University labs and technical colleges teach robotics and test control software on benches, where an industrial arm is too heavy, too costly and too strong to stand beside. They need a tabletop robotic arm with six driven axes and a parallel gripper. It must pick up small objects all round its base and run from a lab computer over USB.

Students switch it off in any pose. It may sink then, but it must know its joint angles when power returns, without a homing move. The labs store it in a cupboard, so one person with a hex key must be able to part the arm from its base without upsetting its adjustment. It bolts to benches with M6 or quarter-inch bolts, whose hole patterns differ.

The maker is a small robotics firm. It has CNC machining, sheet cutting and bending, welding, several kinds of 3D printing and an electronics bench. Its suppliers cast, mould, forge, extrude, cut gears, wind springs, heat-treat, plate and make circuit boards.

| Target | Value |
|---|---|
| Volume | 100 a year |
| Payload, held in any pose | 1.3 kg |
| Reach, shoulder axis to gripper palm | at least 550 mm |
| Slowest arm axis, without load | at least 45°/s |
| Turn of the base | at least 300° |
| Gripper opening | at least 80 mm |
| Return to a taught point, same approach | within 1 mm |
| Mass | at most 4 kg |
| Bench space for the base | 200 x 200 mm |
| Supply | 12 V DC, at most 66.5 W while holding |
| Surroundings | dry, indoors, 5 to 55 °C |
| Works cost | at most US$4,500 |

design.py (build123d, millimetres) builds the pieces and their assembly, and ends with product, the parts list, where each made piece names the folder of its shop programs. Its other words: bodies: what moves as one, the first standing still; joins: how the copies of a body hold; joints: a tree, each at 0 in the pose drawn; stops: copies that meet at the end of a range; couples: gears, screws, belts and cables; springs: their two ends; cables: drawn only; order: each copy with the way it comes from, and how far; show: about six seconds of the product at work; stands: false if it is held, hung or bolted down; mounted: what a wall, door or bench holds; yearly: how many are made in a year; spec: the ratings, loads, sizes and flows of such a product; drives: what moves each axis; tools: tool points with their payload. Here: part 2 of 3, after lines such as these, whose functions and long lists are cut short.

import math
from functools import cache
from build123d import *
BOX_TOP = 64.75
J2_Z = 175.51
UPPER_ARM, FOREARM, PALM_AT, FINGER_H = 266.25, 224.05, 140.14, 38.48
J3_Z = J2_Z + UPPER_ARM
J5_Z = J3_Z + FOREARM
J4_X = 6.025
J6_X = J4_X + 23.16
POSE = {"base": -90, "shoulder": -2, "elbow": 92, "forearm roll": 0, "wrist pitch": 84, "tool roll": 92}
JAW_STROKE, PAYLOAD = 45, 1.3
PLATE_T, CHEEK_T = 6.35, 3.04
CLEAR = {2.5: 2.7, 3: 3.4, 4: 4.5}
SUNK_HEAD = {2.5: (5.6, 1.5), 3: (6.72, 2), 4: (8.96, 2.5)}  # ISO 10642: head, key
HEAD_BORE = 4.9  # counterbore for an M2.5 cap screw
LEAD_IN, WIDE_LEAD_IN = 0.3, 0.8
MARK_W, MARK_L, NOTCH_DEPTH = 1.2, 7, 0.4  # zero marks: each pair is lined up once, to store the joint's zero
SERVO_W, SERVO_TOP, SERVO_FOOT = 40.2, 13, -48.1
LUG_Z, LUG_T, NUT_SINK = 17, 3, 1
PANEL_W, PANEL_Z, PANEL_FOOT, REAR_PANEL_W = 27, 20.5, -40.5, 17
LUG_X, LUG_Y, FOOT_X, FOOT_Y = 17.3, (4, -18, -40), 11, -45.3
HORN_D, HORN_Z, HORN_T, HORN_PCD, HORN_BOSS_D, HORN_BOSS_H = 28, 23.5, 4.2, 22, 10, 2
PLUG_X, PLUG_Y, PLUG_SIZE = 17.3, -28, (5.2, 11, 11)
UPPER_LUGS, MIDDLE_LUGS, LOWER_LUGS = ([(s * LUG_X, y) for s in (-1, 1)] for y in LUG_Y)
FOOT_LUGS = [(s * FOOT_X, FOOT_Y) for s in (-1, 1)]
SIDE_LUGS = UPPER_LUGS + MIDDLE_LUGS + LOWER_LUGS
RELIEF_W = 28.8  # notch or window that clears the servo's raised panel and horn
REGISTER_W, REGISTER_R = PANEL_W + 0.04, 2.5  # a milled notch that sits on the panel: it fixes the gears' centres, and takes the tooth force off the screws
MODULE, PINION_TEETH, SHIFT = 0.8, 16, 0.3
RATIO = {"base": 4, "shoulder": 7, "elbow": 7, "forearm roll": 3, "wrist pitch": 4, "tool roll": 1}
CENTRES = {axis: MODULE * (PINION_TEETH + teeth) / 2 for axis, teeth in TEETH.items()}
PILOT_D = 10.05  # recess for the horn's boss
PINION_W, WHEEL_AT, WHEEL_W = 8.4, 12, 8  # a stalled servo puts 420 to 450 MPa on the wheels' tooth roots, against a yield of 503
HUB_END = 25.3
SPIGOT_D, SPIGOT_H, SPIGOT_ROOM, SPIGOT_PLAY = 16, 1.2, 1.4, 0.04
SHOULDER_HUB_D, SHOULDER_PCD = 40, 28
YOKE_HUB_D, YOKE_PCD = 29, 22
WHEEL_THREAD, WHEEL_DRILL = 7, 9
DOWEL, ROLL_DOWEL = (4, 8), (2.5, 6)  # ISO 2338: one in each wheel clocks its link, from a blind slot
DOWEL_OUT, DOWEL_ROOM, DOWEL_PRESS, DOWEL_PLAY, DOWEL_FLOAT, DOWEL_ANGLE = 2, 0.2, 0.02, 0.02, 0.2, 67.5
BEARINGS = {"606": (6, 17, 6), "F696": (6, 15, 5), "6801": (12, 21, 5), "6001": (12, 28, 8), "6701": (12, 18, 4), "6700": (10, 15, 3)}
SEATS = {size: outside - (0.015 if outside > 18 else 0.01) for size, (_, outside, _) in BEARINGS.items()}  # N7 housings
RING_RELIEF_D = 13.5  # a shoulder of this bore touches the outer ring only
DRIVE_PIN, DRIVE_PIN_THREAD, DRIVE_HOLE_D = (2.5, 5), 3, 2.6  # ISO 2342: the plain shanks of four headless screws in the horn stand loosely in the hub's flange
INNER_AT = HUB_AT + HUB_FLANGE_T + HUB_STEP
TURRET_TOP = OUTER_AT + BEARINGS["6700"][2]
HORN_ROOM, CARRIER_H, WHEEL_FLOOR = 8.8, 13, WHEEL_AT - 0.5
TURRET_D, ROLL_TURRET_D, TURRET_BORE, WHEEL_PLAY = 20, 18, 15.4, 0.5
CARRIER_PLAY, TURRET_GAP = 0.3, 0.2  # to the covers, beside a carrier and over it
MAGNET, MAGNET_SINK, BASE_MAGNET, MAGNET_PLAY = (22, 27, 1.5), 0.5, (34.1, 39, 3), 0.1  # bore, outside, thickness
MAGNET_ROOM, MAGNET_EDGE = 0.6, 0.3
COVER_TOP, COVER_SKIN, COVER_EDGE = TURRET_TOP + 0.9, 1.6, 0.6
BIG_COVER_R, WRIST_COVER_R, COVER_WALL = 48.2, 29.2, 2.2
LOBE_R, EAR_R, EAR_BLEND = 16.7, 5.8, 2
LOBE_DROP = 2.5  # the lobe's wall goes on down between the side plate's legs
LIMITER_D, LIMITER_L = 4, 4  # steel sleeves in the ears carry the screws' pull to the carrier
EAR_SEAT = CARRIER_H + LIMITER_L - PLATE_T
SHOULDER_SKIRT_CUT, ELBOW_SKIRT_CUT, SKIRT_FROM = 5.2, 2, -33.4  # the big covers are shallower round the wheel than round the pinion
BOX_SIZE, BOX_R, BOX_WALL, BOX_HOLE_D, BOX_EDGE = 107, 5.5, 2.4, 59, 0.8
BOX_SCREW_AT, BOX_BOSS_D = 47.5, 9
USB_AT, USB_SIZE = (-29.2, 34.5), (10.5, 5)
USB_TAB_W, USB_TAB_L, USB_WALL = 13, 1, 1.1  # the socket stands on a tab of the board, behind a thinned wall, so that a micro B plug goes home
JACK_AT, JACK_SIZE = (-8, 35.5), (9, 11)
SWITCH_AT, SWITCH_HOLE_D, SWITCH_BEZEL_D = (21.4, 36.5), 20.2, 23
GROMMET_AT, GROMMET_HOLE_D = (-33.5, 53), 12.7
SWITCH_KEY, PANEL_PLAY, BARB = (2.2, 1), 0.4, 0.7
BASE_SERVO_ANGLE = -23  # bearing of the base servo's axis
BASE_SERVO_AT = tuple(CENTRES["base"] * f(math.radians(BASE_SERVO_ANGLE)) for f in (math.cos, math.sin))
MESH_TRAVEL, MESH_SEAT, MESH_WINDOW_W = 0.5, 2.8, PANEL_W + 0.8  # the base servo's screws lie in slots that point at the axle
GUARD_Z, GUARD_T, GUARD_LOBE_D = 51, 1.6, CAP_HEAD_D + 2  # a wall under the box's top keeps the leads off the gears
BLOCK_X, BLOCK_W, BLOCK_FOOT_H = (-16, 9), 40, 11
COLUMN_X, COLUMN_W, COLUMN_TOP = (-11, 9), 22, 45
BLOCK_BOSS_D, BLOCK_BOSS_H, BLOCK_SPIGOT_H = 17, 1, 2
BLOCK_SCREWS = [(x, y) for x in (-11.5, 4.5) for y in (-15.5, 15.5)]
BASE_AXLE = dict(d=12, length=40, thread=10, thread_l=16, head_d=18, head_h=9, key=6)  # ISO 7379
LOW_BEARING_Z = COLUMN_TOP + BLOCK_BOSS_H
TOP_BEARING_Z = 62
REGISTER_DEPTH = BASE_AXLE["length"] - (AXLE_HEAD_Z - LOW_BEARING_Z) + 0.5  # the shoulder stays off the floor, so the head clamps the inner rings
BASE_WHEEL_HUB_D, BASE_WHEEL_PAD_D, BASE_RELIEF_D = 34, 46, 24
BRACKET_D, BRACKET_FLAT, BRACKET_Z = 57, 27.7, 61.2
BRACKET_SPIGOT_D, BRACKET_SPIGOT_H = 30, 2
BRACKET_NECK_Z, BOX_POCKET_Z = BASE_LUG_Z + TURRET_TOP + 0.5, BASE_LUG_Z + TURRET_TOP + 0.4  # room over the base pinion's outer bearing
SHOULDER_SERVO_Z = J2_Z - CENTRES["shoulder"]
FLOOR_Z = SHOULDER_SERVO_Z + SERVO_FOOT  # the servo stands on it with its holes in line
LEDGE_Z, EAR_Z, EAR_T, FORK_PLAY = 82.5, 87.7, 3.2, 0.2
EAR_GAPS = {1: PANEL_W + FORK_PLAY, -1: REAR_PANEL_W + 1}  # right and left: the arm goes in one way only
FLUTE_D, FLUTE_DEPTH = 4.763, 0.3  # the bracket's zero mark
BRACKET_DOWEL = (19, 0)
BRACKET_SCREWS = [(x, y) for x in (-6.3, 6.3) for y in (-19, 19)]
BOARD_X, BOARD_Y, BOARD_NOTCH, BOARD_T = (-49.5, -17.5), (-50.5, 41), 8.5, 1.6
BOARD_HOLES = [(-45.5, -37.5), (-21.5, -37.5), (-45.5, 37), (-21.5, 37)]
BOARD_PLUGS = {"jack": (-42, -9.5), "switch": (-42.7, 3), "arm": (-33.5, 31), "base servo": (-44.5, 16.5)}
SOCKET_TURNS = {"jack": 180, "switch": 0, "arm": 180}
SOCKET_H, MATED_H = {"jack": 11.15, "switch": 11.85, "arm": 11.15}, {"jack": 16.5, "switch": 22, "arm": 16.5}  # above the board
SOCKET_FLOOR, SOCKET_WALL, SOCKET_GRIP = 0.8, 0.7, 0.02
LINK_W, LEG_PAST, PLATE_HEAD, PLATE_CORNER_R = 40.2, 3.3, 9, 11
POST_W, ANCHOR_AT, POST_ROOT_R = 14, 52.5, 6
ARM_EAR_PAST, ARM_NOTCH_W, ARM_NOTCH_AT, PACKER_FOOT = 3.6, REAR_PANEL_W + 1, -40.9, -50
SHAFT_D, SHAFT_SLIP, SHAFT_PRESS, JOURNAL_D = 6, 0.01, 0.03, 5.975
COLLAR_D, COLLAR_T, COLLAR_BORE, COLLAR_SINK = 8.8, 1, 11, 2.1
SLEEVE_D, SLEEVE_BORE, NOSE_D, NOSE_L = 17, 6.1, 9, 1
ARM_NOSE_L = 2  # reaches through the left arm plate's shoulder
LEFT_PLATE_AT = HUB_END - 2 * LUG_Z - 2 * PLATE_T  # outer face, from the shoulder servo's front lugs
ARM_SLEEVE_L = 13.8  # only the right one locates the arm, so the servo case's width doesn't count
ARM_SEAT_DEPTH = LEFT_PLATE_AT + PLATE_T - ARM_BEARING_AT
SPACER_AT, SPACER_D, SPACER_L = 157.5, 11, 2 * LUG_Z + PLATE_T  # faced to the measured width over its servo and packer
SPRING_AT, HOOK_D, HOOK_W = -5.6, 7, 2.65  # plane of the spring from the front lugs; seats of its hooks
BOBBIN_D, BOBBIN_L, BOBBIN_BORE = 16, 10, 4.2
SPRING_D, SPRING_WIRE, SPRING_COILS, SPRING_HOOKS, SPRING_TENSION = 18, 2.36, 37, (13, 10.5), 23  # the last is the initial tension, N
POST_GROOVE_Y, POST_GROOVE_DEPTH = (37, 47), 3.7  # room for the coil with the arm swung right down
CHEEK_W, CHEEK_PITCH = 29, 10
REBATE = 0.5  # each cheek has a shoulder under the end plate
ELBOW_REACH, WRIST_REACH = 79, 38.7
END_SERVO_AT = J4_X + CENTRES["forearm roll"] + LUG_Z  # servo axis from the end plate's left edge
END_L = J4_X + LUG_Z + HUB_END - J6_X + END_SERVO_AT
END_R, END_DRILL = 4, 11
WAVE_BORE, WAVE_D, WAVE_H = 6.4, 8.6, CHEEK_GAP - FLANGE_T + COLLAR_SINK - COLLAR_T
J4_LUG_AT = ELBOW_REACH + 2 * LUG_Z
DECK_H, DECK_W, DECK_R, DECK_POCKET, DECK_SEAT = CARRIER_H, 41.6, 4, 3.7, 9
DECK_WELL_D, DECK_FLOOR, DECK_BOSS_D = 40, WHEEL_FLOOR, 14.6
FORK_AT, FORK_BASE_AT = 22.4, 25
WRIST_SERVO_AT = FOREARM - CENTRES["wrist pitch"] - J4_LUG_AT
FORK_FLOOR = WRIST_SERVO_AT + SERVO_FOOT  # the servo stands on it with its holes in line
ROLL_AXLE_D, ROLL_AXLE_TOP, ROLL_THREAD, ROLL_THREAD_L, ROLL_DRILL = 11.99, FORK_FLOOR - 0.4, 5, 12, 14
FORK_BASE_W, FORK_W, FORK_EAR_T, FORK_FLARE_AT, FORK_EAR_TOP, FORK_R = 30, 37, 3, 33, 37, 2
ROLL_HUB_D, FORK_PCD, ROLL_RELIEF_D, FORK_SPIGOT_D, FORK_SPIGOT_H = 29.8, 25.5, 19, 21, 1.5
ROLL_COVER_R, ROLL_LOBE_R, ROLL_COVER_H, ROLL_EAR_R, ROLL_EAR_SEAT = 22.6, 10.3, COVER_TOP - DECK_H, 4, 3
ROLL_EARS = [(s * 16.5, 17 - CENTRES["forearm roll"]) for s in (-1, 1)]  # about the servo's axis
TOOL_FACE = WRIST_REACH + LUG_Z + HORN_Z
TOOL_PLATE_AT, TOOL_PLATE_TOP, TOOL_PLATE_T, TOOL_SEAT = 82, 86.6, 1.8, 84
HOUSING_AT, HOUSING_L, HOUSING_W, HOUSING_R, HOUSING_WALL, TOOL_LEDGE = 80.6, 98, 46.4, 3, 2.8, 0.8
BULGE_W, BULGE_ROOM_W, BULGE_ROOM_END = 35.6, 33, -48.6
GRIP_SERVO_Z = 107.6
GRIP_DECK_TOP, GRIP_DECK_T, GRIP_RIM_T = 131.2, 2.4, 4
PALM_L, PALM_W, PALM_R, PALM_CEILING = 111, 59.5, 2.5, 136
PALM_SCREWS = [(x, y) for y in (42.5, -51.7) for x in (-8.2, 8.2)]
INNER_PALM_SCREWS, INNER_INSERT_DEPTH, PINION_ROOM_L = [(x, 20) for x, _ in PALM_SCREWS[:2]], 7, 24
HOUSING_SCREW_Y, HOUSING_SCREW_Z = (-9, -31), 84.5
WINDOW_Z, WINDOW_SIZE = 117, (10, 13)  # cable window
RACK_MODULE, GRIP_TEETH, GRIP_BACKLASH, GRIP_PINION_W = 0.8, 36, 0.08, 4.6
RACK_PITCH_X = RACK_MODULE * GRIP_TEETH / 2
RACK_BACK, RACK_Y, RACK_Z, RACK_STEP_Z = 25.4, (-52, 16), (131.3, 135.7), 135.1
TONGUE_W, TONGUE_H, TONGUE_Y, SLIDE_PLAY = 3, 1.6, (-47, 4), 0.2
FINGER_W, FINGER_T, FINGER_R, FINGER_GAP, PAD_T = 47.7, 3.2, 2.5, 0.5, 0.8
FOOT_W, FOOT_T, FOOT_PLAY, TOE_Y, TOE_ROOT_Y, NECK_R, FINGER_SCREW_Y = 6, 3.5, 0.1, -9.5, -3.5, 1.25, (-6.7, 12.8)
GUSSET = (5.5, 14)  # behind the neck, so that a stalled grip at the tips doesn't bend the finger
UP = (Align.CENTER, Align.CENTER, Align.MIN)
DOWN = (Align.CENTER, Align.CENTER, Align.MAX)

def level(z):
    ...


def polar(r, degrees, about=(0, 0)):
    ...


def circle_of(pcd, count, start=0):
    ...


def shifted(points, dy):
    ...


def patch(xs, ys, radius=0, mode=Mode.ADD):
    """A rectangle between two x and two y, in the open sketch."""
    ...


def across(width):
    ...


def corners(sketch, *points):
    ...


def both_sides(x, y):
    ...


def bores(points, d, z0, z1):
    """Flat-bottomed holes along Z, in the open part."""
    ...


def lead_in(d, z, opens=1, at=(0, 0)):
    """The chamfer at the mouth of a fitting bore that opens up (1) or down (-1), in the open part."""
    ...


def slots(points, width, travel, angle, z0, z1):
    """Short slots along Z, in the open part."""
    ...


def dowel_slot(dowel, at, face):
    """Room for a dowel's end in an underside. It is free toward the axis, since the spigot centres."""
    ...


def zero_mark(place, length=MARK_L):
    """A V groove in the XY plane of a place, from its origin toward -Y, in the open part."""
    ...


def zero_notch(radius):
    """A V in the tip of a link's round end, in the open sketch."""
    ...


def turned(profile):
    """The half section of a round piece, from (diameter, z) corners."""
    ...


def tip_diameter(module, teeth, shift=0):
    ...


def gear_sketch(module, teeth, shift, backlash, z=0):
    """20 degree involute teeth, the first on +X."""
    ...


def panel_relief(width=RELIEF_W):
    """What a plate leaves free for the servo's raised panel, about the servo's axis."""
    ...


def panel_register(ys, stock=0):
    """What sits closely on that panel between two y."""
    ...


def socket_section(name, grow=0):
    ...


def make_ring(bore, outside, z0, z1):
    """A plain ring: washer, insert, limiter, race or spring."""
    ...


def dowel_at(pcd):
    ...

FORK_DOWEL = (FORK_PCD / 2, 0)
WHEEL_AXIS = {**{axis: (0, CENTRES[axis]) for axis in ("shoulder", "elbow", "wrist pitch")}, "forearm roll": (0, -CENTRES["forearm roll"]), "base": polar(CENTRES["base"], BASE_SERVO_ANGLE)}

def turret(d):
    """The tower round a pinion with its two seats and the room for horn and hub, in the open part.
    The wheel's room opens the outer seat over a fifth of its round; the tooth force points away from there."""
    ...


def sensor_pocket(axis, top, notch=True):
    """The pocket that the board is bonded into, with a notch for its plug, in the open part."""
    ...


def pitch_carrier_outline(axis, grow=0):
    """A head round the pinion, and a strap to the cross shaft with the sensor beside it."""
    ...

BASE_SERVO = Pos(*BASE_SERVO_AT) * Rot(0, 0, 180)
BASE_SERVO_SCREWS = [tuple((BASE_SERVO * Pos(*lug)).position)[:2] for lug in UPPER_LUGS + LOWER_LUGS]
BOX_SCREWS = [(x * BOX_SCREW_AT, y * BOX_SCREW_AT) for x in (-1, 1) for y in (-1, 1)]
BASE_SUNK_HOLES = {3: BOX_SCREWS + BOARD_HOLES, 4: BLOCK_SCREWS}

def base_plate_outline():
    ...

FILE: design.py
def make_base_plate():
    with BuildPart() as plate:
        extrude(base_plate_outline(), PLATE_T)
        bores([(0, 0)], SPIGOT_D, 0, PLATE_T)
        slots(BASE_SERVO_SCREWS, CLEAR[2.5], MESH_TRAVEL, BASE_SERVO_ANGLE, 0, PLATE_T)
        slots(BASE_SERVO_SCREWS, HEAD_BORE, MESH_TRAVEL, BASE_SERVO_ANGLE, 0, MESH_SEAT)
        for d, points in BASE_SUNK_HOLES.items():
            with Locations(*[Pos(x, y) * Rot(180, 0, 0) for x, y in points]):
                CounterSinkHole(CLEAR[d] / 2, SUNK_HEAD[d][0] / 2, counter_sink_angle=90)
    return plate.part


FRONT_WALL = Plane.XZ.offset(BOX_SIZE / 2)
REAR_WALL = Plane((0, BOX_SIZE / 2, 0), x_dir=(-1, 0, 0), z_dir=(0, 1, 0))


def make_base_box():
    inside = BOX_SIZE - 2 * BOX_WALL
    post = inside - 2 * BOX_SCREW_AT + BOX_BOSS_D
    with BuildPart() as box:
        with BuildSketch(level(PLATE_T)):
            RectangleRounded(BOX_SIZE, BOX_SIZE, BOX_R)
        extrude(amount=BOX_TOP - PLATE_T)
        chamfer(box.edges().group_by(Axis.Z)[-1], BOX_EDGE)
        with BuildSketch(level(PLATE_T)):
            Rectangle(inside, inside)
            with GridLocations(inside, inside, 2, 2):  # corner posts for the inserts
                RectangleRounded(post, post, 3, mode=Mode.SUBTRACT)
        extrude(amount=BOX_TOP - BOX_WALL - PLATE_T, mode=Mode.SUBTRACT)
        with BuildSketch(level(GUARD_Z)):
            for grow, mode in ((GUARD_T, Mode.ADD), (0, Mode.SUBTRACT)):
                Circle(BOX_HOLE_D / 2 + grow, mode=mode)
                with Locations(BASE_SERVO_AT):
                    Circle(GUARD_LOBE_D / 2 + grow, mode=mode)
        extrude(amount=BOX_TOP - BOX_WALL - GUARD_Z)
        bores([(0, 0)], BOX_HOLE_D, BOX_TOP - BOX_WALL, BOX_TOP)
        bores([BASE_SERVO_AT], TURRET_D + 2 * (CARRIER_PLAY + MESH_TRAVEL), BOX_TOP - BOX_WALL, BOX_POCKET_Z)
        zero_mark(Pos(0, 1 - BOX_HOLE_D / 2, BOX_TOP), MARK_L + 1)
        bores(BOX_SCREWS, 4, PLATE_T, PLATE_T + 7.5)
        with BuildSketch(FRONT_WALL):
            with Locations(USB_AT):
                RectangleRounded(*USB_SIZE, 1.5)
            with Locations(JACK_AT):
                Rectangle(JACK_SIZE[0] - 1, JACK_SIZE[1] - 1)
            with Locations(SWITCH_AT):
                Circle(SWITCH_HOLE_D / 2)
                with Locations((0, SWITCH_HOLE_D / 2)):
                    Rectangle(SWITCH_KEY[0], 2 * SWITCH_KEY[1])
        extrude(amount=-BOX_WALL, mode=Mode.SUBTRACT)
        with BuildSketch(FRONT_WALL.offset(-USB_WALL)):  # the board's tab slides up this channel as the box goes on
            patch([USB_AT[0] + x for x in across(USB_TAB_W + 2)], (PLATE_T, USB_AT[1] + USB_SIZE[1] / 2))
        extrude(amount=USB_WALL - BOX_WALL, mode=Mode.SUBTRACT)
        with BuildSketch(FRONT_WALL):
            with Locations(JACK_AT):
                Rectangle(JACK_SIZE[0] + 0.4, JACK_SIZE[1] + 0.4)
        extrude(amount=-0.8, mode=Mode.SUBTRACT)
        with BuildSketch(REAR_WALL):
            with Locations((-GROMMET_AT[0], GROMMET_AT[1])):
                Circle(GROMMET_HOLE_D / 2)
        extrude(amount=-BOX_WALL, mode=Mode.SUBTRACT)
    return box.part


def block_outline(xs, width):
    with BuildSketch() as outline:
        patch(xs, across(width), 3)
    return outline.sketch


BLOCK_H = LOW_BEARING_Z - PLATE_T
AXLE_TAP_DEPTH = REGISTER_DEPTH + BASE_AXLE["thread_l"] + 3


def make_axle_block():
    with BuildPart() as block:
        extrude(block_outline(BLOCK_X, BLOCK_W), BLOCK_FOOT_H)
        extrude(block_outline(COLUMN_X, COLUMN_W), BLOCK_H - BLOCK_BOSS_H)
        Cylinder(BLOCK_BOSS_D / 2, BLOCK_H, align=UP)
        Cylinder((SPIGOT_D - SPIGOT_PLAY) / 2, BLOCK_SPIGOT_H, align=DOWN)
        chamfer(block.edges().group_by(Axis.Z)[0], LEAD_IN)
        bores([(0, 0)], BASE_AXLE["d"], BLOCK_H - REGISTER_DEPTH, BLOCK_H)
        lead_in(BASE_AXLE["d"], BLOCK_H)
        bores([(0, 0)], BASE_AXLE["thread"], BLOCK_H - AXLE_TAP_DEPTH, BLOCK_H)
        bores([(0, 0)], 8.5, -BLOCK_SPIGOT_H, BLOCK_H)
        bores(BLOCK_SCREWS, 4, 0, BLOCK_FOOT_H)
    return block.part


BRACKET_SIDE_HOLES = shifted(LOWER_LUGS + FOOT_LUGS, SHOULDER_SERVO_Z)  # y, z
FORK_GAP = 2 * LUG_Z + FORK_PLAY


def bracket_profiles():
    """Outside from the spigot up, and bore from the top down."""
    spigot, bottom, seat = BRACKET_SPIGOT_D - SPIGOT_PLAY, BRACKET_Z - BRACKET_SPIGOT_H, SEATS["6001"]
    outside = [(spigot - 2 * LEAD_IN, bottom), (spigot, bottom + LEAD_IN), (spigot, BRACKET_Z), (BASE_WHEEL_PAD_D, BRACKET_Z), (BASE_WHEEL_PAD_D, BRACKET_NECK_Z), (BRACKET_D, BRACKET_NECK_Z), (BRACKET_D, EAR_Z)]
    bore = [(seat + 2 * LEAD_IN, EAR_Z), (seat + 2 * LEAD_IN, FLOOR_Z - 4), (seat, FLOOR_Z - 5), (seat, TOP_BEARING_Z), (BASE_RELIEF_D, TOP_BEARING_Z), (BASE_RELIEF_D, bottom)]
    return outside, bore


def cross_holes(points, d, x0, x1):
    """Holes along X on both sides, from x0 out to x1, in the open part."""
    for side in (-1, 1):
        with Locations(*[Pos(side * (x0 + x1) / 2, y, z) * Rot(0, 90, 0) for y, z in points]):
            Cylinder(d / 2, x1 - x0, mode=Mode.SUBTRACT)


def fork_channel(floor, top, length):
    """The channel for a servo's lugs, with a lead-in at each ear, in the open part."""
    half = [(FORK_GAP / 2, floor), (FORK_GAP / 2, top - WIDE_LEAD_IN), (FORK_GAP / 2 + WIDE_LEAD_IN, top)]
    with BuildSketch(Plane.XZ) as channel:
        Polygon(*half, *[(-x, z) for x, z in half[::-1]], align=None)
    extrude(channel.sketch, length / 2, both=True, mode=Mode.SUBTRACT)


FLUTE_AT = (0, FLUTE_DEPTH - BRACKET_FLAT - FLUTE_D / 2)


def make_base_bracket():
    outside, bore = bracket_profiles()
    span = across(BRACKET_D + 2)
    with BuildPart() as bracket:
        revolve(turned(outside + bore), Axis.Z)
        fork_channel(FLOOR_Z, EAR_Z, BRACKET_D + 2)
        with BuildSketch(level(LEDGE_Z)):
            for side, gap in EAR_GAPS.items():
                patch((0, side * span[1]), across(gap))
            patch((LUG_Z + EAR_T, span[1]), span)
        extrude(amount=EAR_Z - LEDGE_Z, mode=Mode.SUBTRACT)
        with BuildSketch(level(BRACKET_Z)):
            patch(span, span)
            patch(span, across(2 * BRACKET_FLAT), mode=Mode.SUBTRACT)
        extrude(amount=FLOOR_Z - BRACKET_Z, mode=Mode.SUBTRACT)
        bores([FLUTE_AT], FLUTE_D, BRACKET_Z, FLOOR_Z)
        bores(BRACKET_SCREWS, CLEAR[3], BRACKET_Z, FLOOR_Z)
        dowel_slot(DOWEL, BRACKET_DOWEL, BRACKET_Z)
        cross_holes(BRACKET_SIDE_HOLES, CLEAR[2.5], LUG_Z, span[1])
        cross_holes(BRACKET_SIDE_HOLES, HEAD_BORE, LUG_Z + EAR_T, span[1])
    return bracket.part


def board_outline():
    (x0, x1), (y0, y1) = BOARD_X, BOARD_Y
    with BuildSketch() as outline:
        Polygon((x0 + BOARD_NOTCH, y0), (x1, y0), (x1, y1), (x0, y1), (x0, y0 + BOARD_NOTCH), (x0 + BOARD_NOTCH, y0 + BOARD_NOTCH), align=None)
        fillet(outline.vertices(), 1)
        patch([USB_AT[0] + x for x in across(USB_TAB_W)], (y0 - USB_TAB_L, y0))
    return outline.sketch


SOCKET_PLACES = {name: Pos(*BOARD_PLUGS[name]) * Rot(0, 0, turn) for name, turn in SOCKET_TURNS.items()}


def make_controller_board():
    """The bare board, with the three sockets that hold plugs."""
    with BuildPart() as board:
        extrude(board_outline(), BOARD_T)
        bores(BOARD_HOLES, 3.2, 0, BOARD_T)
        for name, place in SOCKET_PLACES.items():
            extrude(Pos(0, 0, BOARD_T) * place * socket_section(name, SOCKET_WALL), SOCKET_H[name])
            extrude(Pos(0, 0, BOARD_T + SOCKET_FLOOR) * place * socket_section(name), SOCKET_H[name], mode=Mode.SUBTRACT)
    return board.part


# ================================================================ side plates, arm plates and cheeks: the joint's axis is the origin
LEG_END = LUG_Y[1] - LEG_PAST  # from the servo's axis
SHAFT_SEAT = PLATE_T - COLLAR_SINK


def side_plate_notch(axis, stock=0):
    """The register between the legs, with room for the horn."""
    with BuildSketch() as notch:
        add(panel_register((LEG_END - 2 * REGISTER_R, SERVO_TOP), stock))
        Circle(RELIEF_W / 2 - stock)
    return Pos(0, -CENTRES[axis]) * notch.sketch


def side_plate_outline(axis, post=False, stock=0):
    half, notch = LINK_W / 2, side_plate_notch(axis, stock)
    with BuildSketch() as outline:
        patch(across(LINK_W), (LEG_END - CENTRES[axis], PLATE_HEAD))
        add(notch, mode=Mode.SUBTRACT)
        if post:
            patch(across(POST_W), (0, ANCHOR_AT))
            with Locations((0, ANCHOR_AT)):
                Circle(POST_W / 2)
            fillet(corners(outline, *both_sides(POST_W / 2, PLATE_HEAD), *both_sides(half, PLATE_HEAD)), POST_ROOT_R)
        else:
            fillet(corners(outline, *both_sides(half, PLATE_HEAD)), PLATE_CORNER_R)
    return outline.sketch


def side_plate_holes(axis):
    return shifted(UPPER_LUGS + MIDDLE_LUGS, -CENTRES[axis])


def side_plate(axis, post=False):
    with BuildPart() as plate:
        extrude(side_plate_outline(axis, post), PLATE_T)
        bores([(0, 0)], SHAFT_D, 0, PLATE_T)
        bores([(0, 0)], COLLAR_BORE, SHAFT_SEAT, PLATE_T)
        lead_in(SHAFT_D, SHAFT_SEAT)
        bores(side_plate_holes(axis), CLEAR[2.5], 0, PLATE_T)
        if post:
            bores([(0, ANCHOR_AT)], 4, 0, PLATE_T)
            with BuildSketch():
                patch(across(LINK_W), POST_GROOVE_Y)
            extrude(amount=POST_GROOVE_DEPTH, mode=Mode.SUBTRACT)
    return plate.part


@cache
def make_side_plate():
    return side_plate("elbow")


def make_anchor_plate():
    return side_plate("shoulder", post=True)


@cache
def make_wrist_side_plate():
    return side_plate("wrist pitch")


ELBOW_SERVO_Y = UPPER_ARM - CENTRES["elbow"]
ARM_LUG_HOLES = shifted(LOWER_LUGS + FOOT_LUGS, ELBOW_SERVO_Y)


def arm_plate_outline(geared):
    top, notch = ELBOW_SERVO_Y + LUG_Y[2] + ARM_EAR_PAST, ELBOW_SERVO_Y + ARM_NOTCH_AT
    with BuildSketch() as outline:
        Circle(LINK_W / 2)
        patch(across(LINK_W), (0, top))
        patch(across(ARM_NOTCH_W), (notch, top), mode=Mode.SUBTRACT)
        fillet(outline.vertices().group_by(Axis.Y)[-1], 2)
        if geared:
            zero_notch(LINK_W / 2)
    return outline.sketch


def arm_plate_blank(geared):
    with BuildPart() as plate:
        extrude(arm_plate_outline(geared), PLATE_T)
        bores(ARM_LUG_HOLES, CLEAR[2.5], 0, PLATE_T)
        bores([(0, SPACER_AT)], CLEAR[4], 0, PLATE_T)
    return plate.part


def make_right_arm_plate():
    with BuildPart() as plate:
        add(arm_plate_blank(True))
        bores([(0, 0)], SPIGOT_D, 0, SPIGOT_ROOM)
        lead_in(SPIGOT_D, 0, -1)
        bores(circle_of(SHOULDER_PCD, 8), CLEAR[2.5], 0, PLATE_T)
        dowel_slot(DOWEL, dowel_at(SHOULDER_PCD), 0)
    return plate.part


def make_left_arm_plate():
    with BuildPart() as plate:
        add(arm_plate_blank(False))
        bores([(0, 0)], RING_RELIEF_D, 0, PLATE_T)
        bores([(0, 0)], SEATS["606"], PLATE_T - ARM_SEAT_DEPTH, PLATE_T)
        lead_in(SEATS["606"], PLATE_T)
    return plate.part


def packer_outline():
    with BuildSketch() as outline:
        patch(across(LINK_W), (PACKER_FOOT, LUG_Y[2] + ARM_EAR_PAST), 2)
        add(panel_relief(), mode=Mode.SUBTRACT)
    return outline.sketch


def make_packer():
    with BuildPart() as packer:
        extrude(packer_outline(), PLATE_T)
        bores(LOWER_LUGS + FOOT_LUGS, CLEAR[2.5], 0, PLATE_T)
    return packer.part


def cheek_outline(reach, geared):
    with BuildSketch() as outline:
        Circle(CHEEK_W / 2)
        patch(across(CHEEK_W), (0, reach))
        fillet(outline.vertices().group_by(Axis.Y)[-1], 1)
        if geared:
            zero_notch(CHEEK_W / 2)
    return outline.sketch


def cheek_screws(reach):
    return [(k * CHEEK_PITCH, reach - PLATE_T / 2) for k in (-1, 0, 1)]


def cheek(reach, geared):
    with BuildPart() as plate:
        extrude(cheek_outline(reach, geared), CHEEK_T)
        with BuildSketch():
            patch(across(CHEEK_W), (reach - PLATE_T, reach))
        extrude(amount=REBATE, mode=Mode.SUBTRACT)
        bores(cheek_screws(reach), CLEAR[2.5], 0, CHEEK_T)
        if geared:
            bores([(0, 0)], SPIGOT_D, 0, SPIGOT_ROOM)
            lead_in(SPIGOT_D, 0, -1)
            bores(circle_of(YOKE_PCD, 8), CLEAR[2.5], 0, CHEEK_T)
            dowel_slot(DOWEL, dowel_at(YOKE_PCD), 0)
        else:
            bores([(0, 0)], SEATS["F696"], 0, CHEEK_T)
            lead_in(SEATS["F696"], 0, -1)
    return plate.part


def make_elbow_gear_cheek():
    return cheek(ELBOW_REACH, True)


def make_elbow_bearing_cheek():
    return cheek(ELBOW_REACH, False)


def make_wrist_gear_cheek():
    return cheek(WRIST_REACH, True)


def make_wrist_bearing_cheek():
    return cheek(WRIST_REACH, False)


END_Y = (-END_SERVO_AT - REBATE, END_L - END_SERVO_AT + REBATE)


def end_plate_outline(stock=0):
    with BuildSketch() as outline:
        patch(across(LINK_W), END_Y, END_R)
        patch(across(LINK_W - 2 * END_R), (END_Y[0] - stock, END_Y[1] + stock))
        add(panel_relief(), mode=Mode.SUBTRACT)
    return outline.sketch


@cache
def make_yoke_end_plate():
    with BuildPart() as plate:
        extrude(end_plate_outline(), PLATE_T)
        bores(SIDE_LUGS, CLEAR[2.5], 0, PLATE_T)
        with Locations(*[Pos(x, y, PLATE_T / 2) * Rot(90, 0, 0) for x, _ in cheek_screws(0) for y in END_Y]):
            Cylinder(1.25, 2 * END_DRILL, mode=Mode.SUBTRACT)
    return plate.part

# ================================================================ shafts, sleeves and the spring
SHAFT_L = SHAFT_SEAT + 2 * LUG_Z + WHEEL_AT + BEARINGS["606"][2] + 0.5
JOURNAL_L = WAVE_H + BEARINGS["F696"][2]


def shaft_profile(journal):
    """From the tip in the wheel to the collar, which seats in the far side plate at z = 0."""
    slip, press, end = SHAFT_D - SHAFT_SLIP, SHAFT_D + SHAFT_PRESS, -COLLAR_T - journal
    shank = [(slip - 1, SHAFT_L), (slip, SHAFT_L - 0.5), (slip, SHAFT_SEAT + 1), (press, SHAFT_SEAT), (press, 0), (COLLAR_D, 0), (COLLAR_D, -COLLAR_T)]
    return shank + ([(JOURNAL_D, -COLLAR_T), (JOURNAL_D, end + 0.5), (JOURNAL_D - 1, end)] if journal else [])


def shaft(journal):
    profile = shaft_profile(journal)
    with BuildPart() as bar:
        revolve(turned([(0, SHAFT_L), *profile, (0, profile[-1][1])]), Axis.Z)
    return bar.part


def make_shoulder_shaft():
    return shaft(0)


@cache
def make_cross_shaft():
    return shaft(JOURNAL_L)


def sleeve_profile(length, nose):
    return [(NOSE_D, length), (NOSE_D, length - nose), (SLEEVE_D - 1, length - nose), (SLEEVE_D, length - nose - 0.5), (SLEEVE_D, 0)]


def sleeve(length, nose):
    with BuildPart() as bush:
        revolve(turned([(SLEEVE_BORE, length), *sleeve_profile(length, nose), (SLEEVE_BORE, 0)]), Axis.Z)
    return bush.part


@cache
def make_arm_sleeve():
    return sleeve(ARM_SLEEVE_L, ARM_NOSE_L)


# Bore, noses, body and length. The body centres the spacer between its bearings until the axle goes through.
# Each is faced to the measured distance of its two outer rings' shoulders, less 0.01, so the axle's screw takes up the play and no more
RACE_SPACERS = {"base": (12.1, 16, BASE_RELIEF_D - 0.4, TOP_BEARING_Z - LOW_BEARING_Z - BEARINGS["6001"][2]),
                "forearm": (12.1, DECK_BOSS_D, ROLL_RELIEF_D - 0.4, FORK_FLOOR - WHEEL_AT - 2 * BEARINGS["6801"][2])}


def race_spacer_end(joint):
    """From the bore over the lower face to the body."""
    bore, nose, body, _ = RACE_SPACERS[joint]
    return [(bore, LEAD_IN), (bore + 2 * LEAD_IN, 0), (nose, 0), (nose, NOSE_L), (body - 1, NOSE_L), (body, NOSE_L + 0.5)]


def race_spacer(joint):
    end, length = race_spacer_end(joint), RACE_SPACERS[joint][3]
    with BuildPart() as spacer:
        revolve(turned(end + [(d, length - z) for d, z in end[::-1]]), Axis.Z)
    return spacer.part


def make_base_race_spacer():
    return race_spacer("base")


def make_forearm_race_spacer():
    return race_spacer("forearm")


SPACER_GROOVE = SPRING_AT - LEFT_PLATE_AT - PLATE_T
SPACER_DRILL = 13


def hook_groove(z):
    return turned([(HOOK_D, z - HOOK_W / 2), (BOBBIN_D, z - HOOK_W / 2), (BOBBIN_D, z + HOOK_W / 2), (HOOK_D, z + HOOK_W / 2)])


def make_cross_spacer():
    with BuildPart() as spacer:
        Cylinder(SPACER_D / 2, SPACER_L, align=UP)
        chamfer(spacer.edges().filter_by(GeomType.CIRCLE), LEAD_IN)
        revolve(hook_groove(SPACER_GROOVE), Axis.Z, mode=Mode.SUBTRACT)
        bores([(0, 0)], 4, 0, SPACER_DRILL)
        bores([(0, 0)], 4, SPACER_L - SPACER_DRILL, SPACER_L)
    return spacer.part


def bobbin_profile():
    groove = -SPRING_AT
    return [(HOOK_D + 3, 0), (HOOK_D + 3, groove - HOOK_W / 2), (HOOK_D, groove - HOOK_W / 2), (HOOK_D, groove + HOOK_W / 2), (BOBBIN_D, groove + HOOK_W / 2), (BOBBIN_D, BOBBIN_L)]


def make_spring_bobbin():
    with BuildPart() as bobbin:
        revolve(turned([(BOBBIN_BORE, 0), *bobbin_profile(), (BOBBIN_BORE, BOBBIN_L)]), Axis.Z)
    return bobbin.part


# ================================================================ gear covers: the rim lies on z = 0
def gear_cover(axis, radius, hub_d, skirt_cut=0):
    pinion, height = (0, -CENTRES[axis]), COVER_TOP - PLATE_T
    ears = shifted(UPPER_LUGS, -CENTRES[axis])
    with BuildPart() as cover:
        with BuildSketch(level(-LOBE_DROP)) as outline:
            Circle(radius)
            with Locations(pinion):
                Circle(LOBE_R)
            with Locations(*ears):
                Circle(EAR_R)
            fillet(outline.vertices(), EAR_BLEND)
        extrude(amount=height + LOBE_DROP)
        chamfer(cover.edges().group_by(Axis.Z)[-1], COVER_EDGE)
        with BuildSketch(level(-LOBE_DROP)):
            Circle(radius - COVER_WALL)
            with Locations(pinion):
                Circle(LOBE_R - COVER_WALL)
        extrude(amount=height + LOBE_DROP - COVER_SKIN, mode=Mode.SUBTRACT)
        with BuildSketch():
            patch(across(2 * radius + 2), (pinion[1] - LOBE_R - 1, radius + 1))
            patch(across(PANEL_W - 0.6), (pinion[1] - LOBE_R - 1, pinion[1]), mode=Mode.SUBTRACT)
        extrude(amount=-LOBE_DROP, mode=Mode.SUBTRACT)
        bores([(0, 0)], hub_d + 1, 0, height)
        zero_mark(Pos(0, -hub_d / 2, height))
        extrude(Pos(*pinion) * pitch_carrier_outline(axis, CARRIER_PLAY), CARRIER_H + CARRIER_PLAY - PLATE_T, mode=Mode.SUBTRACT)
        bores([pinion], TURRET_D + 2 * CARRIER_PLAY, 0, TURRET_TOP + TURRET_GAP - PLATE_T)
        bores(ears, LIMITER_D, 0, EAR_SEAT)
        bores(ears, HEAD_BORE, EAR_SEAT, height)
        if skirt_cut:
            with BuildSketch():
                patch(across(2 * radius + 2), (SKIRT_FROM, radius + 1))
            extrude(amount=skirt_cut, mode=Mode.SUBTRACT)
    return cover.part


def make_shoulder_cover():
    return gear_cover("shoulder", BIG_COVER_R, SHOULDER_HUB_D, SHOULDER_SKIRT_CUT)


def make_elbow_cover():
    return gear_cover("elbow", BIG_COVER_R, YOKE_HUB_D, ELBOW_SKIRT_CUT)


def make_wrist_cover():
    return gear_cover("wrist pitch", WRIST_COVER_R, YOKE_HUB_D)


# ================================================================ forearm stage: spacer and cover lie about the servo's axis
ROLL_AXIS = WHEEL_AXIS["forearm roll"]


def make_forearm_cover():
    with BuildPart() as cover:
        with BuildSketch():
            Circle(ROLL_LOBE_R)
            with Locations(ROLL_AXIS):
                Circle(ROLL_COVER_R)
            with Locations(*ROLL_EARS):
                Circle(ROLL_EAR_R)
        extrude(amount=ROLL_COVER_H)
        chamfer(cover.edges().group_by(Axis.Z)[-1], COVER_EDGE)
        with BuildSketch():  # the zero mark is a rib on the lobe
            Polygon(*both_sides(MARK_W / 2, ROLL_LOBE_R - 0.1), (0, ROLL_LOBE_R + NOTCH_DEPTH), align=None)
        extrude(amount=ROLL_COVER_H - COVER_EDGE)
        bores([ROLL_AXIS], 2 * (ROLL_COVER_R - COVER_WALL), 0, ROLL_COVER_H - COVER_SKIN)
        bores([(0, 0)], ROLL_TURRET_D + 2 * CARRIER_PLAY, 0, TURRET_TOP + TURRET_GAP - DECK_H)
        bores([ROLL_AXIS], ROLL_HUB_D + 1, 0, ROLL_COVER_H)
        bores(ROLL_EARS, CLEAR[2.5] + 0.2, 0, ROLL_EAR_SEAT)
        bores(ROLL_EARS, HEAD_BORE, ROLL_EAR_SEAT, ROLL_COVER_H)
    return cover.part


def forearm_spacer_outline():
    with BuildSketch() as outline:
        patch(across(DECK_W), (SERVO_FOOT, SERVO_TOP))
        fillet(outline.vertices().group_by(Axis.Y)[0], DECK_R)
    return outline.sketch


DECK_REGISTER_Y = (PANEL_FOOT, 0)
DECK_GROOVE_D, DECK_GROOVE_AT = MAGNET[1] + 2 * MAGNET_ROOM, WHEEL_AT + MAGNET_SINK - MAGNET[2] - MAGNET_ROOM
DECK_SLOT_L = 2  # the lower screws' counterbores open into the well
DECK_SLOTS = [(polar(DECK_SLOT_L / 2, angle, lug), angle) for lug, angle in zip(LOWER_LUGS, (45, 135))]


def make_forearm_spacer():
    """It is the carrier of the forearm's pinion and sensor too."""
    with BuildPart() as spacer:
        extrude(forearm_spacer_outline(), DECK_H)
        turret(ROLL_TURRET_D)
        with BuildSketch():
            patch(across(RELIEF_W), (0, SERVO_TOP))
        extrude(amount=INNER_AT, mode=Mode.SUBTRACT)
        bores([ROLL_AXIS], DECK_WELL_D, DECK_FLOOR, TURRET_TOP)
        bores([ROLL_AXIS], DECK_GROOVE_D, DECK_GROOVE_AT, DECK_FLOOR)
        sensor_pocket("forearm roll", DECK_H)
        with Locations((*ROLL_AXIS, DECK_GROOVE_AT)):
            Cylinder(DECK_BOSS_D / 2, WHEEL_AT - DECK_GROOVE_AT, align=UP)
            Cylinder(ROLL_AXLE_D / 2, ROLL_AXLE_TOP - DECK_GROOVE_AT, align=UP)
        chamfer(spacer.edges().group_by(Axis.Z)[-1], LEAD_IN)
        extrude(panel_register(DECK_REGISTER_Y), DECK_POCKET, mode=Mode.SUBTRACT)
        bores([ROLL_AXIS], ROLL_THREAD, ROLL_AXLE_TOP - ROLL_DRILL, ROLL_AXLE_TOP)
        bores(SIDE_LUGS, CLEAR[2.5], 0, DECK_H)
        bores(MIDDLE_LUGS, HEAD_BORE, DECK_SEAT, DECK_H)
        for at, angle in DECK_SLOTS:
            slots([at], HEAD_BORE, DECK_SLOT_L, angle, DECK_SEAT, DECK_H)
        bores(ROLL_EARS, 2.5, DECK_H - WHEEL_DRILL, DECK_H)
    return spacer.part


FORK_SIDE_HOLES = shifted(FOOT_LUGS, WRIST_SERVO_AT)  # y, z
FORK_L = 2 * (LUG_Z + FORK_EAR_T)


def fork_outline(below=0):
    """The ears as seen along the wrist axis: y across, z up."""
    half = [(FORK_BASE_W / 2, FORK_BASE_AT - below)] * bool(below) + [(FORK_BASE_W / 2, FORK_BASE_AT), (FORK_W / 2, FORK_FLARE_AT), (FORK_W / 2, FORK_EAR_TOP)]
    with BuildSketch() as outline:
        Polygon(*half, *[(-y, z) for y, z in half[::-1]], align=None)
        fillet(outline.vertices().group_by(Axis.Y)[-1], FORK_R)
    return outline.sketch


def make_forearm_fork():
    seat_d, seat_w = SEATS["6801"], BEARINGS["6801"][2]
    with BuildPart() as fork:
        with Locations((0, 0, FORK_AT)):
            Cylinder(ROLL_HUB_D / 2, FORK_BASE_AT - FORK_AT, align=UP)
            Cylinder((FORK_SPIGOT_D - SPIGOT_PLAY) / 2, FORK_SPIGOT_H, align=DOWN)
        chamfer(fork.edges().group_by(Axis.Z)[0], LEAD_IN)
        extrude(Plane.YZ * fork_outline(), FORK_L / 2, both=True)
        fork_channel(FORK_FLOOR, FORK_EAR_TOP, FORK_W + 2)
        bores([(0, 0)], ROLL_RELIEF_D, FORK_AT - FORK_SPIGOT_H, FORK_FLOOR)
        bores([(0, 0)], seat_d, FORK_FLOOR - seat_w, FORK_FLOOR)
        lead_in(seat_d, FORK_FLOOR)
        bores(circle_of(FORK_PCD, 4, 45), CLEAR[2.5], FORK_AT, FORK_FLOOR)
        dowel_slot(ROLL_DOWEL, FORK_DOWEL, FORK_AT)
        cross_holes(FORK_SIDE_HOLES, CLEAR[2.5], LUG_Z, FORK_L / 2)
        zero_mark(Plane.YZ.offset(FORK_L / 2).location * Pos(0, FORK_EAR_TOP), FORK_EAR_TOP - FORK_BASE_AT)
    return fork.part


# ================================================================ gripper
TOOL_PLATE_W, TOOL_PLATE_L = (size - 2 * (HOUSING_WALL - TOOL_LEDGE) - SLIDE_PLAY for size in (HOUSING_W, HOUSING_L))
TOOL_BLOCK_Y = (-35, 15)
TOOL_SIDE_HOLES = [(y, HOUSING_SCREW_Z) for y in HOUSING_SCREW_Y]
TOOL_DRILL = 7.5


def tool_plate_outline(grow=0):
    with BuildSketch() as outline:
        RectangleRounded(TOOL_PLATE_W + grow, TOOL_PLATE_L + grow, 2)
    return outline.sketch


def make_gripper_flange():
    with BuildPart() as flange:
        extrude(Pos(0, 0, TOOL_PLATE_AT) * tool_plate_outline(), TOOL_PLATE_T)
        with BuildSketch(level(TOOL_PLATE_AT)):
            patch(across(TOOL_PLATE_W), TOOL_BLOCK_Y)
        extrude(amount=TOOL_PLATE_TOP - TOOL_PLATE_AT)
        with Locations((0, 0, TOOL_FACE)):
            Cylinder(HORN_D / 2, TOOL_PLATE_AT - TOOL_FACE, align=UP)
        bores([(0, 0)], PILOT_D, TOOL_FACE, TOOL_PLATE_TOP)
        lead_in(PILOT_D, TOOL_FACE, -1)
        bores(circle_of(HORN_PCD, 8), CLEAR[2.5], TOOL_FACE, TOOL_SEAT)
        bores(circle_of(HORN_PCD, 8), HEAD_BORE, TOOL_SEAT, TOOL_PLATE_TOP)
        cross_holes(TOOL_SIDE_HOLES, 2.5, TOOL_PLATE_W / 2 - TOOL_DRILL, TOOL_PLATE_W / 2)
    return flange.part


GRIP_LUG_Z = GRIP_SERVO_Z + LUG_Z
DECK_SCREW_SEAT = GRIP_LUG_Z + 3.2
PINION_ROOM_D = tip_diameter(RACK_MODULE, GRIP_TEETH) + 1.2
PALM_SCREW_SEAT = PALM_AT - 3
RACK_XS, TONGUE_XS, FOOT_XS = (-RACK_BACK, RACK_MODULE - RACK_PITCH_X), (-RACK_BACK, TONGUE_W - RACK_BACK), (-FINGER_W / 2, FOOT_W - FINGER_W / 2)
HALF_TURNS = (Rot(0, 0, 0), Rot(0, 0, 180))  # the two jaws


def make_gripper_housing():
    rim_z, ceiling = GRIP_DECK_TOP - GRIP_RIM_T, GRIP_DECK_TOP - GRIP_DECK_T
    room_w, room_l = HOUSING_W - 2 * HOUSING_WALL, HOUSING_L - 2 * HOUSING_WALL
    with BuildPart() as housing:
        with BuildSketch(level(HOUSING_AT)):
            RectangleRounded(HOUSING_W, HOUSING_L, HOUSING_R)
            patch(across(BULGE_W), (-PALM_L / 2, 0), HOUSING_R + 2)
        extrude(amount=rim_z - HOUSING_AT)
        with BuildSketch(level(rim_z)):
            RectangleRounded(PALM_W, PALM_L, PALM_R)
        extrude(amount=GRIP_RIM_T)
        chamfer(housing.edges().group_by(Axis.Z)[-1], 0.4)
        # room for the servo, with pads for its lugs and a pad for two inserts
        with BuildSketch(level(HOUSING_AT)):
            Rectangle(room_w, room_l)
            patch(across(BULGE_ROOM_W), (BULGE_ROOM_END, 0))
        extrude(amount=GRIP_LUG_Z - 3 - HOUSING_AT, mode=Mode.SUBTRACT)
        with BuildSketch(level(HOUSING_AT)):
            patch(across(room_w), (-room_l / 2, PALM_SCREWS[0][1] - 4))
            patch(across(BULGE_ROOM_W), (BULGE_ROOM_END, 0))
        extrude(amount=GRIP_LUG_Z - HOUSING_AT, mode=Mode.SUBTRACT)
        extrude(Pos(0, 0, GRIP_LUG_Z) * panel_relief(), ceiling - GRIP_LUG_Z, mode=Mode.SUBTRACT)
        extrude(Pos(0, 0, HOUSING_AT) * tool_plate_outline(SLIDE_PLAY), TOOL_PLATE_TOP - HOUSING_AT, mode=Mode.SUBTRACT)
        extrude(Pos(0, 0, HOUSING_AT) * tool_plate_outline(SLIDE_PLAY + 2 * WIDE_LEAD_IN), WIDE_LEAD_IN, taper=45, mode=Mode.SUBTRACT)
        bores([(0, 0)], HORN_D + 1, GRIP_LUG_Z, GRIP_DECK_TOP)
        bores([(0, 0)], PINION_ROOM_D, GRIP_DECK_TOP - 0.7, GRIP_DECK_TOP)
        bores(UPPER_LUGS + LOWER_LUGS, CLEAR[2.5] + 0.2, GRIP_LUG_Z, DECK_SCREW_SEAT)
        bores(UPPER_LUGS + LOWER_LUGS, HEAD_BORE, DECK_SCREW_SEAT, GRIP_DECK_TOP)
        bores(PALM_SCREWS, 3.5, GRIP_DECK_TOP - 7.5, GRIP_DECK_TOP)
        bores(INNER_PALM_SCREWS, CLEAR[2.5] + 0.2, GRIP_LUG_Z, GRIP_DECK_TOP)
        # guide grooves, whose ends stop the racks
        with BuildSketch(level(GRIP_DECK_TOP)):
            with Locations(*HALF_TURNS):
                patch((TONGUE_XS[0] - SLIDE_PLAY, TONGUE_XS[1] + SLIDE_PLAY), (TONGUE_Y[0] - 0.5, TONGUE_Y[1] + JAW_STROKE))
        extrude(amount=-TONGUE_H - SLIDE_PLAY, mode=Mode.SUBTRACT)
        with Locations(*[Pos(side * HOUSING_W / 2, y, z) * Rot(0, side * 90, 0) for side in (-1, 1) for y, z in TOOL_SIDE_HOLES]):
            CounterSinkHole(CLEAR[2.5] / 2, SUNK_HEAD[2.5][0] / 2, HOUSING_WALL, 90)
        with Locations((-HOUSING_W / 2, PLUG_Y, WINDOW_Z)):
            Box(2 * HOUSING_WALL + 1, *WINDOW_SIZE, mode=Mode.SUBTRACT)
    return housing.part


def make_palm():
    with BuildPart() as palm:
        with BuildSketch(level(GRIP_DECK_TOP)):
            RectangleRounded(PALM_W, PALM_L, PALM_R)
        extrude(amount=PALM_AT - GRIP_DECK_TOP)
        chamfer(palm.edges().group_by(Axis.Z)[-1], 0.5)
        with BuildSketch(level(GRIP_DECK_TOP)):
            Circle(PINION_ROOM_D / 2)
            Rectangle(PINION_ROOM_D, PINION_ROOM_L)
            with Locations(*HALF_TURNS):
                patch((RACK_XS[0] - SLIDE_PLAY, RACK_XS[1] + 0.5), (RACK_Y[0] - 0.6, PALM_L / 2))
        extrude(amount=PALM_CEILING - GRIP_DECK_TOP, mode=Mode.SUBTRACT)
        with BuildSketch(level(GRIP_DECK_TOP)):  # the two staggered finger slots
            with Locations(*HALF_TURNS):
                patch((FOOT_XS[0] - 0.35, FOOT_XS[1] + 0.35), (TOE_Y - 0.5, PALM_L / 2))
        extrude(amount=PALM_AT - GRIP_DECK_TOP, mode=Mode.SUBTRACT)
        bores(PALM_SCREWS, CLEAR[2.5] + 0.2, GRIP_DECK_TOP, PALM_SCREW_SEAT)
        bores(PALM_SCREWS, HEAD_BORE, PALM_SCREW_SEAT, PALM_AT)
        bores(INNER_PALM_SCREWS, 3.5, GRIP_DECK_TOP, GRIP_DECK_TOP + INNER_INSERT_DEPTH)
    return palm.part


def make_gripper_pinion():
    """It sits on the horn's boss and four drive pins, and the palm keeps it there."""
    with BuildPart() as pinion:
        extrude(gear_sketch(RACK_MODULE, GRIP_TEETH, 0, GRIP_BACKLASH), GRIP_PINION_W)
        bores([(0, 0)], PILOT_D, 0, GRIP_PINION_W)
        lead_in(PILOT_D, 0, -1)
        bores(circle_of(HORN_PCD, 4), DRIVE_HOLE_D, 0, GRIP_PINION_W)
    return pinion.part


FINGER_SCREWS = [(sum(FOOT_XS) / 2, y) for y in FINGER_SCREW_Y]
RACK_GAPS = range(-20, 4)  # tooth gaps, counted from the one that faces the pinion with the jaws shut


def foot_channel():
    with BuildSketch() as channel:
        patch((FOOT_XS[0] - FOOT_PLAY / 2, FOOT_XS[1] + FOOT_PLAY / 2), (TOE_Y - REGISTER_R, RACK_Y[1] + 2 * REGISTER_R), REGISTER_R)
    return channel.sketch


@cache
def make_rack():
    pitch, lean = math.pi * RACK_MODULE, math.tan(math.radians(20))
    tip, root, half = RACK_XS[1], -RACK_PITCH_X - 1.25 * RACK_MODULE, pitch / 4 + GRIP_BACKLASH / 2
    mouth, floor = half + RACK_MODULE * lean, half - 1.25 * RACK_MODULE * lean
    with BuildPart() as rack:
        with BuildSketch(level(RACK_Z[0])):
            patch(RACK_XS, RACK_Y)
            with Locations(*[(0, k * pitch) for k in RACK_GAPS]):
                Polygon((tip, -mouth), (tip, mouth), (root, floor), (root, -floor), align=None, mode=Mode.SUBTRACT)
        extrude(amount=RACK_Z[1] - RACK_Z[0])
        with BuildSketch(level(RACK_Z[0])):
            patch(TONGUE_XS, TONGUE_Y)
        extrude(amount=-TONGUE_H)
        extrude(Pos(0, 0, RACK_STEP_Z) * foot_channel(), RACK_Z[1] - RACK_STEP_Z, mode=Mode.SUBTRACT)
        bores(FINGER_SCREWS, 2.5, RACK_Z[0], RACK_STEP_Z)
    return rack.part


def blade_outline(neck_r=0):
    """The finger as seen along its travel: x across, z up."""
    with BuildSketch() as outline:
        patch(across(FINGER_W), (PALM_AT + FINGER_GAP, PALM_AT + FINGER_H))
        fillet(outline.vertices().group_by(Axis.Y)[-1], FINGER_R)
        if neck_r:
            patch(FOOT_XS, (RACK_STEP_Z, PALM_AT + FINGER_GAP))
            fillet(corners(outline, (FOOT_XS[1], PALM_AT + FINGER_GAP)), neck_r)
    return outline.sketch


FOOT_TOP, FINGER_BACK = RACK_STEP_Z + FOOT_T, PAD_T + FINGER_T


@cache
def make_finger():
    with BuildPart() as finger:
        extrude(Plane.XZ.offset(-PAD_T) * blade_outline(NECK_R), -FINGER_T)
        with BuildSketch(Plane.YZ.offset(FOOT_XS[0])):
            patch((TOE_Y, RACK_Y[1]), (RACK_STEP_Z, FOOT_TOP))
            patch((TOE_ROOT_Y, PAD_T), (FOOT_TOP, PALM_AT))
            Polygon((FINGER_BACK, FOOT_TOP), (FINGER_BACK + GUSSET[0], FOOT_TOP), (FINGER_BACK, FOOT_TOP + GUSSET[1]), align=None)
        extrude(amount=FOOT_W)
        bores(FINGER_SCREWS, CLEAR[2.5], RACK_STEP_Z, FOOT_TOP)
    return finger.part


@cache
def make_finger_pad():
    with BuildPart() as pad:
        extrude(blade_outline(), PAD_T)
    return pad.part


# ================================================================ the links in their pose
def swung(z, degrees):
    return Pos(0, 0, z) * Rot(degrees, 0, 0) * Pos(0, 0, -z)


def facing(x, z, side):
    """A frame on a pitch axis: its Z points along the axis to that side, its Y up the link."""
    return Plane((x, 0, z), x_dir=(0, side, 0), z_dir=(side, 0, 0)).location


def lift(z):
    return Pos(0, 0, z)


FLIP = Rot(0, 180, 0)
SHOULDER = Rot(0, 0, POSE["base"])
UPPER = SHOULDER * swung(J2_Z, POSE["shoulder"])
ELBOW = UPPER * swung(J3_Z, POSE["elbow"])
FORE = ELBOW * Pos(J4_X, 0, 0) * Rot(0, 0, POSE["forearm roll"]) * Pos(-J4_X, 0, 0)
WRIST = FORE * swung(J5_Z, POSE["wrist pitch"])
GRIPPER = WRIST * Pos(J6_X, 0, J5_Z) * Rot(0, 0, POSE["tool roll"] - 90)

# each pitch axis at its servo's front lugs, on the link before and on the link behind
J2_AXIS, J3_AXIS, J5_AXIS = facing(LUG_Z, J2_Z, 1), facing(HUB_END - LUG_Z, J3_Z, -1), facing(J4_X + LUG_Z, J5_Z, 1)
STAGE = {"shoulder": (SHOULDER * J2_AXIS, UPPER * J2_AXIS), "elbow": (UPPER * J3_AXIS, ELBOW * J3_AXIS), "wrist pitch": (FORE * J5_AXIS, WRIST * J5_AXIS)}
ROLL_STAGE = FORE * Pos(J4_X, 0, J3_Z + J4_LUG_AT)
SERVO = {axis: before * Pos(0, -CENTRES[axis], -LUG_Z) for axis, (before, _) in STAGE.items()}
SERVO["base"] = BASE_SERVO * lift(PLATE_T + LUG_Z)
SERVO["forearm roll"] = ELBOW * Pos(J4_X + CENTRES["forearm roll"], 0, J3_Z + ELBOW_REACH + LUG_Z) * Rot(0, 0, -90)
SERVO["tool roll"] = WRIST * Pos(J6_X, 0, J5_Z + WRIST_REACH + LUG_Z) * Rot(0, 0, -90)
SERVO["grip"] = GRIPPER * lift(GRIP_SERVO_Z)
WHEEL = {axis: behind * lift(WHEEL_AT) for axis, (_, behind) in STAGE.items()}
WHEEL["base"] = SHOULDER * lift(LOW_BEARING_Z)
WHEEL["forearm roll"] = ROLL_STAGE * lift(WHEEL_AT)
LINKS = {"base": ("base", "shoulder"), "shoulder": ("shoulder", "upper arm"), "elbow": ("upper arm", "elbow yoke"), "forearm roll": ("elbow yoke", "forearm"),
         "wrist pitch": ("forearm", "wrist yoke"), "tool roll": ("wrist yoke", "gripper"), "grip": ("gripper", "grip pinion")}


def point(frame, x=0, y=0, z=0):
    return [round(v, 4) for v in (frame * Pos(x, y, z)).position]


def way(frame, x=0, y=0, z=1):
    return [round(v, 6) for v in (frame * Pos(x, y, z)).position - frame.position]


def meshed(axis):
    """The horn's place, turned so that its pinion's teeth lie in the wheel's gaps."""
    wheel = SERVO[axis].inverse() * WHEEL[axis]
    bearing, tooth = (math.degrees(math.atan2(y, x)) for x, y, _ in (point(wheel), way(wheel, 1, 0, 0)))
    turn = bearing + 180 / PINION_TEETH - (tooth - bearing - 180) * RATIO[axis]
    return SERVO[axis] * Rot(0, 0, turn % (360 / PINION_TEETH))


SPRING_FROM = Vector(point(STAGE["shoulder"][0], 0, ANCHOR_AT, SPRING_AT))
SPRING_TO = Vector(point(STAGE["shoulder"][1], 0, SPACER_AT, SPRING_AT))
SPRING_WAY = (SPRING_TO - SPRING_FROM).normalized()
HOOK_REACH = (HOOK_D + SPRING_WIRE) / 2  # each hook lies round the far side of its groove
SPRING_ENDS = SPRING_FROM - SPRING_WAY * HOOK_REACH, SPRING_TO + SPRING_WAY * HOOK_REACH
SPRING_PLACE = Plane(SPRING_ENDS[0], x_dir=Vector(way(STAGE["shoulder"][0])).cross(SPRING_WAY), z_dir=SPRING_WAY).location
SPRING_L = round((SPRING_ENDS[1] - SPRING_ENDS[0]).length, 2)


def make_balance_spring():
    # Music wire, 2.23 N/mm, pulling 26 N with the arm upright; it is the strongest that fits between the plates and stays elastic over the whole range.
    return make_ring(SPRING_D - 2 * SPRING_WIRE, SPRING_D, 0, SPRING_L)


# ================================================================ every copy, its link and its step of the assembly
PLACES, BODIES, JOINS, DRIVE_PAIR, MESH = {}, {"base": []}, [], {}, {}
FRAME_OF, SHAFT_OF, CARRIER_OF = {}, {}, {}


def fit(piece, body, *places):
    """Adds copies of a piece to a link, and gives their names."""
    names = []
    for place in places:
        PLACES.setdefault(piece, []).append(place)
        names.append(f"{piece}-{len(PLACES[piece])}")
        FRAME_OF[names[-1]] = place
    BODIES.setdefault(body, []).extend(names)
    return names


def put(names, frame=None, direction=(0, 0, 1), travel=40):
    """A step of the assembly: the copies come along a direction of the frame, or down their own axis."""
    return {"put": names, "from": way(FRAME_OF[names[0]] if frame is None else frame, *direction), "travel": travel}


def aside(name, steps, frame, direction=(0, 0, 1), travel=60):
    """Steps that are done on the bench, and the step that brings the result."""
    return [{"group": name, "steps": steps}, put(["@" + name], frame, direction, travel)]


def screws(piece, body, frame, points, z):
    return put(fit(piece, body, *[frame * Pos(x, y, z) for x, y in points]), travel=30)


def bearing(name, place, inner_body, outer_body, seat, held="press"):
    inner, outer = fit(f"{name} inner ring", inner_body, place), fit(f"{name} outer ring", outer_body, place)
    JOINS.append([*outer, *seat, held])
    return inner + outer


def dowel(piece, size, body, wheel, at, top):
    """The step that presses a dowel into its wheel."""
    pin = fit(piece, body, FRAME_OF[wheel[0]] * Pos(*at, top + DOWEL_OUT - size[1]))
    JOINS.append([*pin, *wheel, "press"])
    return put(pin, travel=20)
